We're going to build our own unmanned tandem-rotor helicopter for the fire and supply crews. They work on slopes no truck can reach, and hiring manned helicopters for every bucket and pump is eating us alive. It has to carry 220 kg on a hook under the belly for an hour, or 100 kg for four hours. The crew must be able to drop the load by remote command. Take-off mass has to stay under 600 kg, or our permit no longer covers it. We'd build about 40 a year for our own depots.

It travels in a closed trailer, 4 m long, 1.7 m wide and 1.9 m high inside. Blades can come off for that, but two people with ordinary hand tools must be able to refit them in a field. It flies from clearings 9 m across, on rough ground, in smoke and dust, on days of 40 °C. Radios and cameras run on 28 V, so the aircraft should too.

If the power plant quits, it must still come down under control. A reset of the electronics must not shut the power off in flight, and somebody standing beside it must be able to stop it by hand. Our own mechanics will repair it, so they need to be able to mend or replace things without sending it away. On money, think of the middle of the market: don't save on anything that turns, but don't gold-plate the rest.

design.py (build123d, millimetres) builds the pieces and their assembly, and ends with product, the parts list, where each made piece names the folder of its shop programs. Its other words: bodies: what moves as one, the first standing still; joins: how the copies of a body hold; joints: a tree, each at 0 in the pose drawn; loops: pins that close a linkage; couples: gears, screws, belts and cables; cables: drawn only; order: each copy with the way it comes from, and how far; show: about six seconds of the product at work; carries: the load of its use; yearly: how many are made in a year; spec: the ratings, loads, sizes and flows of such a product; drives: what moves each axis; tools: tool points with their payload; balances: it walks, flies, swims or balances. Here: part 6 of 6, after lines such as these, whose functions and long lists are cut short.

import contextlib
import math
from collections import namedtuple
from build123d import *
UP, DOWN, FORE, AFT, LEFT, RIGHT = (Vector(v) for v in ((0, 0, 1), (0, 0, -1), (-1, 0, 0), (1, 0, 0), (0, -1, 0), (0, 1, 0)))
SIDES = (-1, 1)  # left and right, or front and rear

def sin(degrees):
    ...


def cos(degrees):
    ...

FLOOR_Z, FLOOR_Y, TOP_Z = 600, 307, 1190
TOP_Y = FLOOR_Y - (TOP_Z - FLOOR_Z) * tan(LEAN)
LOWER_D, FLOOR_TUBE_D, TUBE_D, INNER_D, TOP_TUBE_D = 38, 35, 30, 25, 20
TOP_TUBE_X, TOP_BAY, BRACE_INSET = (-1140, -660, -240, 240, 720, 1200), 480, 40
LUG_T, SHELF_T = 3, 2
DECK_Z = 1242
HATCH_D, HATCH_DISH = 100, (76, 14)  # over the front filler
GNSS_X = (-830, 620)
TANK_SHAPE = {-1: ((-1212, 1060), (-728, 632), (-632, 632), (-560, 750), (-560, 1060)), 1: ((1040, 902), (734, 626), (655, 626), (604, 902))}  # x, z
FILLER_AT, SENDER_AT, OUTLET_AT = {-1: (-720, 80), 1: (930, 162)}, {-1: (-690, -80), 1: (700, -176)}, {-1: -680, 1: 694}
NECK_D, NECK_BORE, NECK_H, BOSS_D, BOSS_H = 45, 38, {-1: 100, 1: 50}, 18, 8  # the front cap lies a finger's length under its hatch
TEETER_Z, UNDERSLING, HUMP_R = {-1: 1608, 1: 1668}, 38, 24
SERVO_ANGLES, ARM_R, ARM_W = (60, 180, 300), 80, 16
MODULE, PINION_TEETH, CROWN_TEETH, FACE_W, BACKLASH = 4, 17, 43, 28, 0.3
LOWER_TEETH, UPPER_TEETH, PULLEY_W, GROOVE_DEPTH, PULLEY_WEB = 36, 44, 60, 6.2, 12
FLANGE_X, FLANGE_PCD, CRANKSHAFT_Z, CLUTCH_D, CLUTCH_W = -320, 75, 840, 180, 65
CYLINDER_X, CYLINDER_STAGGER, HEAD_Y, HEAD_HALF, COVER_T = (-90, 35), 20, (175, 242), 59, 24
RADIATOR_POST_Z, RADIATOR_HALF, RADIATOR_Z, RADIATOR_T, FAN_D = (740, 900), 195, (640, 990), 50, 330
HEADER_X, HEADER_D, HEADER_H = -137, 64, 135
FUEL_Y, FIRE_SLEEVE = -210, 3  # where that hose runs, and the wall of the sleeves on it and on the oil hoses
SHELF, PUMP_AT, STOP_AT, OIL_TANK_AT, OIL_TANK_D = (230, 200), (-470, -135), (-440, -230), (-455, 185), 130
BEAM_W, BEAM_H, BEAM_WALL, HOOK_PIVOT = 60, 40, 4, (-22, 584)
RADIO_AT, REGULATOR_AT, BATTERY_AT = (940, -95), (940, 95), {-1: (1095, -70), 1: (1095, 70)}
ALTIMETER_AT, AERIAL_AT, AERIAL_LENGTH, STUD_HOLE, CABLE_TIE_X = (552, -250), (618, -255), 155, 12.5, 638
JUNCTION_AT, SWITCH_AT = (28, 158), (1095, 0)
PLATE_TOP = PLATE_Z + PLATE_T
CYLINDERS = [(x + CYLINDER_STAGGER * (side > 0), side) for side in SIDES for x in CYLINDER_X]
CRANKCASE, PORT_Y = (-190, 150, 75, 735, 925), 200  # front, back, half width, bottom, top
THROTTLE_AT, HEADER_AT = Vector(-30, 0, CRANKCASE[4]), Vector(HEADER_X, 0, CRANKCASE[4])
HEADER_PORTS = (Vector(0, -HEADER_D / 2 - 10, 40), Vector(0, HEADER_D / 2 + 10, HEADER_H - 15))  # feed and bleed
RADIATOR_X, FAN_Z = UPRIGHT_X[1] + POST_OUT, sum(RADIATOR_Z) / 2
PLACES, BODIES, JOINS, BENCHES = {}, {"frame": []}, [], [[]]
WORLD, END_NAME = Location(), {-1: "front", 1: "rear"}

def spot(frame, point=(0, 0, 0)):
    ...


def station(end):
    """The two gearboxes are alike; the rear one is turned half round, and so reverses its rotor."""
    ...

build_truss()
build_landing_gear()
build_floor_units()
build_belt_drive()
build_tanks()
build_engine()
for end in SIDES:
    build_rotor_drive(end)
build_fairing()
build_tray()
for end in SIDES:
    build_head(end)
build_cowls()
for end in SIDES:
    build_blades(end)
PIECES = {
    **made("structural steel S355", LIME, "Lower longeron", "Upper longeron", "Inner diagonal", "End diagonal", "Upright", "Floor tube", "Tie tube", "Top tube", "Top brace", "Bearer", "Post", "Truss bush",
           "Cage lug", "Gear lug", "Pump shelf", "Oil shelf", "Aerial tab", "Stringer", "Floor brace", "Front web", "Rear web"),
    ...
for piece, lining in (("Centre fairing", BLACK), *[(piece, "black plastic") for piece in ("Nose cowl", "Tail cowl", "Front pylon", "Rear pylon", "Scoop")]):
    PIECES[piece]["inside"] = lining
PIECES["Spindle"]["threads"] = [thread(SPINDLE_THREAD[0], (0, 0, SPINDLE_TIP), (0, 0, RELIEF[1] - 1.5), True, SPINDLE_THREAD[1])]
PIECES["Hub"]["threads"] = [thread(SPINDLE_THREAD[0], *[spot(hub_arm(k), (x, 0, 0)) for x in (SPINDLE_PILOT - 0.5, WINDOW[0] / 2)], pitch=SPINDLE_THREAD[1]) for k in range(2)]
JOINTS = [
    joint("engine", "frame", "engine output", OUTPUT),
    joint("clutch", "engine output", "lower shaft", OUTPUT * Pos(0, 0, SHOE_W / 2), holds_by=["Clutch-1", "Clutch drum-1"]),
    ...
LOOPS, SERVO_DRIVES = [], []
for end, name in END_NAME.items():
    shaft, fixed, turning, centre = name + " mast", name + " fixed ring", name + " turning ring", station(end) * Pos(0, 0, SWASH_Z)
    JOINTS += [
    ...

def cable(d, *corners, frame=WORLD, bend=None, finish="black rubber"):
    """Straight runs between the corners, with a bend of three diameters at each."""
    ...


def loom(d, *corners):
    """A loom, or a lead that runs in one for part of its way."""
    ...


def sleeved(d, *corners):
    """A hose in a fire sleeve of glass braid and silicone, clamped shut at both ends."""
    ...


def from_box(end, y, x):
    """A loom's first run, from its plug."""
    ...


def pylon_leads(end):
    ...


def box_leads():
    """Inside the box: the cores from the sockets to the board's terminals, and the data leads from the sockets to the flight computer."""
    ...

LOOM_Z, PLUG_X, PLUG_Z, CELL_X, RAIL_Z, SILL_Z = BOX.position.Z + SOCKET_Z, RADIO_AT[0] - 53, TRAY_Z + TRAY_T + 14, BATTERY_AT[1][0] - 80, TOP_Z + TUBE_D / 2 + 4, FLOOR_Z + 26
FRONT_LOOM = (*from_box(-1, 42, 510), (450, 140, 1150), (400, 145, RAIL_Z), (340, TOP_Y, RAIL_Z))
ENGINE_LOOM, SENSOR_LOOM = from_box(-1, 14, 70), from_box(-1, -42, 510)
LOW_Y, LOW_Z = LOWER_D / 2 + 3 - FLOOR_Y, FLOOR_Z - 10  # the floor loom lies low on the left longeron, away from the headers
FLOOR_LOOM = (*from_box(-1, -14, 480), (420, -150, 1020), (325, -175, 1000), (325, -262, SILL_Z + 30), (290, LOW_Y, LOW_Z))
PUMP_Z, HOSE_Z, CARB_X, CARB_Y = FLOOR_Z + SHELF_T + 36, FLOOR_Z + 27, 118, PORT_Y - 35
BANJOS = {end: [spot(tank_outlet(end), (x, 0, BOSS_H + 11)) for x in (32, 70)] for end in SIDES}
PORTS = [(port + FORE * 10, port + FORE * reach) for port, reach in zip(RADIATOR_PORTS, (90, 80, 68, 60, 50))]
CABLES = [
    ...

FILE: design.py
    loom(6, *from_box(1, -42, 835), (865, -75, PLUG_Z), (PLUG_X, -75, PLUG_Z)),  # radio
    loom(8, *from_box(1, -14, 880), (940, -135, 1130), (1000, -145, RAIL_Z), (1060, -TOP_Y, RAIL_Z), *[spot(station(1), p) for p in ((170, TOP_Y, RAIL_Z), (120, 157, PLATE_TOP + 15), (JUNCTION_AT[0] + 18, 157, PLATE_TOP + 15))]),
    loom(8, *FRONT_LOOM, *[spot(station(-1), p) for p in ((170, TOP_Y, RAIL_Z), (120, 157, PLATE_TOP + 15), (JUNCTION_AT[0] + 18, 157, PLATE_TOP + 15))]),
    *[lead for end in SIDES for lead in pylon_leads(end)],

    loom(4, *FRONT_LOOM, (-560, TOP_Y, RAIL_Z), (-600, 135, RAIL_Z), (-630, 100, 1078), (SENDER_AT[-1][0], SENDER_AT[-1][1] + 12, 1078)),
    loom(4, *FRONT_LOOM, (GNSS_X[0], TOP_Y, RAIL_Z), (GNSS_X[0], 0, RAIL_Z - 7), (GNSS_X[0], 0, DECK_Z - 12)),
    loom(4, *FRONT_LOOM[:3], (GNSS_X[1], 0, 1172), (GNSS_X[1], 0, DECK_Z - 12)),
    loom(8, *ENGINE_LOOM, (70, 14, CRANKCASE[4])),
    loom(5, ENGINE_LOOM[0], (36, 14, LOOM_Z), (36, 0, 950), (THROTTLE_AT.X + 30, 0, 950)),
    cable(7, (PLUG_X, 115, PLUG_Z), (505, 115, PLUG_Z), (550, 40, 900), (550, 0, FAN_Z), (RADIATOR_X + RADIATOR_T + 74, 0, FAN_Z)),  # fan
    loom(8, *FLOOR_LOOM, (-230, LOW_Y, LOW_Z), (-300, -262, SILL_Z), (-370, -240, SILL_Z), (STOP_AT[0] + 34, -240, SILL_Z)),
    cable(5, (STOP_AT[0], STOP_AT[1] + 34, SILL_Z - 10), (STOP_AT[0], PUMP_AT[1] - 30, SILL_Z - 10)),  # pumps
    cable(4, (STOP_AT[0] + 34, -215, 648), (-260, -215, 648), (-165, -150, 775), (-165, -CRANKCASE[2], 775)),  # ignition's earth
    loom(4, *FLOOR_LOOM, (-200, LOW_Y, LOW_Z), (-200, -240, SILL_Z), (-200, -95, SILL_Z), (-120, -95, SILL_Z), (-60, -95, 666), (0, -95, 666), (0, -60, 660)),  # release hook, round the heat shield's nose
    loom(6, *SENSOR_LOOM, (510, -185, 1000), (*ALTIMETER_AT, 720), (*ALTIMETER_AT, FLOOR_Z + SHELF_T + 26)),
    loom(4, *SENSOR_LOOM, (510, -42, 975), (*SENDER_AT[1], 975), (*SENDER_AT[1], TANK_SHAPE[1][0][1] + BOSS_H + 18)),
    cable(5, (PLUG_X, -115, PLUG_Z), (515, -115, PLUG_Z), (515, -170, 960), (*AERIAL_AT, 690), (*AERIAL_AT, FLOOR_Z + 12)),  # whip aerial
    cable(9, (PLUG_X, 95, PLUG_Z), (310, 95, PLUG_Z), (300, -10, 915), (200, -10, 915)),  # generator, on the side away from the turbine
    cable(12, (CELL_X, -90, LOOM_Z), (330, -90, LOOM_Z), (330, -62, 900), (275, -62, 900), finish="red plastic"),  # starter
    cable(12, (CELL_X, -50, LOOM_Z), (990, -50, LOOM_Z), (915, -103, LOOM_Z), (315, -103, LOOM_Z), (315, -103, 880), (255, -48, 852), (200, -48, 852)),  # its return
    *[cable(3, (SWITCH_AT[0] - 16, side * 5, PLUG_Z), (1030, side * 5, PLUG_Z), (1005, side * 12, PLUG_Z), (1005, side * 70, PLUG_Z), (BATTERY_AT[side][0] - 72, side * 70, PLUG_Z)) for side in SIDES],  # master switch
    *[cable(4, (PLUG_X, 115, PLUG_Z), (865, 115, PLUG_Z), (865, 115, 1078), (995, y, LOOM_Z), (CELL_X, y, LOOM_Z)) for y in (-50, 90)],  # charging
    *box_leads(),
    *[cable(7, (x - 38, side * 38, CRANKCASE[4]), (x - 38, side * 38, 952), (x - 38, side * 222, 952), (x - 38, side * 222, CRANKSHAFT_Z + HEAD_HALF)) for x, side in CYLINDERS],  # ignition
    *[cable(4, (THROTTLE_AT.X, side * 20, 978), (40, side * 20, 978), (CARB_X, side * 110, 960), (CARB_X, side * CARB_Y, 960)) for side in SIDES],  # throttle cables
    cable(12, *BANJOS[-1], (-585, -118, PUMP_Z), (PUMP_AT[0] - 70, -118, PUMP_Z)),  # fuel
    sleeved(12, *BANJOS[1], *[(x, FUEL_Y, z) for x, z in ((500, HOSE_Z), (330, HOSE_Z), (270, FLOOR_Z), (-200, FLOOR_Z), (-290, HOSE_Z))], (-350, -150, PUMP_Z), (PUMP_AT[0] + 70, -150, PUMP_Z)),  # under the heat shield
    cable(12, (PUMP_AT[0] + 70, -118, PUMP_Z), (-300, -118, PUMP_Z), (-290, -185, 1020), (CARB_X - 30, -195, 1020)),
    cable(12, (CARB_X, -CARB_Y, 1015), (CARB_X, CARB_Y, 1015)),
    cable(20, *PORTS[0], (150, -208, 862), (CYLINDER_X[1] + HEAD_HALF, -208, 862)),  # coolant
    cable(20, *PORTS[1], (310, 0, CRANKSHAFT_Z - 30), (240, 0, CRANKSHAFT_Z - 30)),
    cable(12, *[HEADER_AT + HEADER_PORTS[0] + LEFT * y for y in (0, 58)], (-195, -208, 945), (-195, -208, 862), (CYLINDER_X[0] - HEAD_HALF, -208, 862)),  # header tank's feed
    cable(8, *PORTS[4], (290, 60, 1058), (HEADER_X + 70, 90, 1058), *[HEADER_AT + HEADER_PORTS[1] + RIGHT * y for y in (40, 0)]),  # its bleed
    sleeved(14, *PORTS[2], (295, 200, 625), (230, 200, FLOOR_Z), (-200, 200, FLOOR_Z), (-290, 195, 632), (OIL_TANK_AT[0] + OIL_TANK_D / 2 + 8, 195, 632)),  # oil
    sleeved(14, *PORTS[3], (270, 135, 925), (-150, 135, 925), (-215, 135, 825), (-215, 66, 825)),
    sleeved(14, (-60, CRANKCASE[2] - 3, 718), (-60, 165, 718), (OIL_TANK_AT[0] + OIL_TANK_D / 2 + 8, 165, 722)),
    cable(2, (FILLER_AT[-1][0] + 25, FILLER_AT[-1][1], DECK_Z - HATCH_DISH[1] - 1.5), (FILLER_AT[-1][0] + 25, FILLER_AT[-1][1], 1205), (TOP_TUBE_X[1] - 20, 120, 1110), (TOP_TUBE_X[1], 140, 1130), (TOP_TUBE_X[1], 140, TOP_Z - TOP_TUBE_D / 2)),  # the hatch plug's tether
]


def controls(collective, fore, side):
    """Servo angles for both rotors: the front and the rear collective, and a tilt of both discs."""
    return {f"{name} servo {k}": round(collective[end > 0] - end * (fore * cos(angle) + side * sin(angle)), 1) for end, name in END_NAME.items() for k, angle in enumerate(SERVO_ANGLES, 1)}


TURN = 360 * UPPER_TEETH / LOWER_TEETH * CROWN_TEETH / PINION_TEETH  # of the engine, for one of the rotors

product = {
    "name": "TH500 tandem-rotor unmanned helicopter",
    "yearly": 40,
    "pieces": PIECES,
    "bodies": BODIES,
    "joins": JOINS,
    "joints": JOINTS,
    "loops": LOOPS,
    "couples": [{"follows": "shafts", "drive": "engine", "between": ["Upper pulley-1", "Lower pulley-1"], "belt": "Belt-1"},
                {"follows": "idler", "drive": "engine", "between": ["Idler-1", "Lower pulley-1"], "belt": "Belt-1", "crossed": True},
                *[{"follows": name + " rotor", "drive": "shafts", "ratio": PINION_TEETH / CROWN_TEETH, "between": [f"Crown wheel-{k}", f"Pinion-{k}"]} for k, name in enumerate(END_NAME.values(), 1)]],
    "drives": [{"joint": "engine", "by": ["Engine-1", "Engine flange-1"], "rated": 310, "peak": 340, "speed": 2390 * 6}, *SERVO_DRIVES,
               {"joint": "throttle", "by": ["Throttle servo-1", "Throttle drum-1"], "rated": 3, "peak": 4, "speed": 200},
               {"joint": "release", "by": ["Release hook-1", "Hook jaw-1"], "rated": 100, "peak": 150, "speed": 700, "brake": True},  # the latch holds the load
               {"joint": "fan", "by": ["Radiator-1", "Fan-1"], "rated": 1.4, "peak": 2, "speed": 2900 * 6}],
    "tools": [{"on": "Hook jaw-1", "at": [0, HOOK_PIVOT[0] + 30, HOOK_PIVOT[1] + 8], "payload_kg": 220}],
    "carries": [{"on": ["Hook jaw-1"], "newtons": 2160}],
    "balances": True,
    "cables": CABLES,
    "order": BENCHES[0],
    "show": [{"move": {"throttle": 40, "engine": round(TURN / 2), "fan": 720, **controls((-24, -24), 0, 0)}, "seconds": 1.2},
             {"move": {"throttle": 80, "engine": round(2 * TURN), "fan": 2160, **controls((24, 24), 0, 0)}, "seconds": 1.6, "steady": True},
             {"move": {"engine": round(3.5 * TURN), "fan": 3600, **controls((4, 12), 22, 0), "front teeter": 8, "rear teeter": -4}, "seconds": 1.6, "steady": True},
             {"move": {"engine": round(5 * TURN), "fan": 5040, **controls((6, 6), 0, 22), "front teeter": 0, "rear teeter": 0, "release": 70}, "seconds": 1.6, "steady": True}],
    "spec": {"size": [None, None, TEETER_Z[1] + HUMP_R], "grams": 215000, "volts": 28},
}
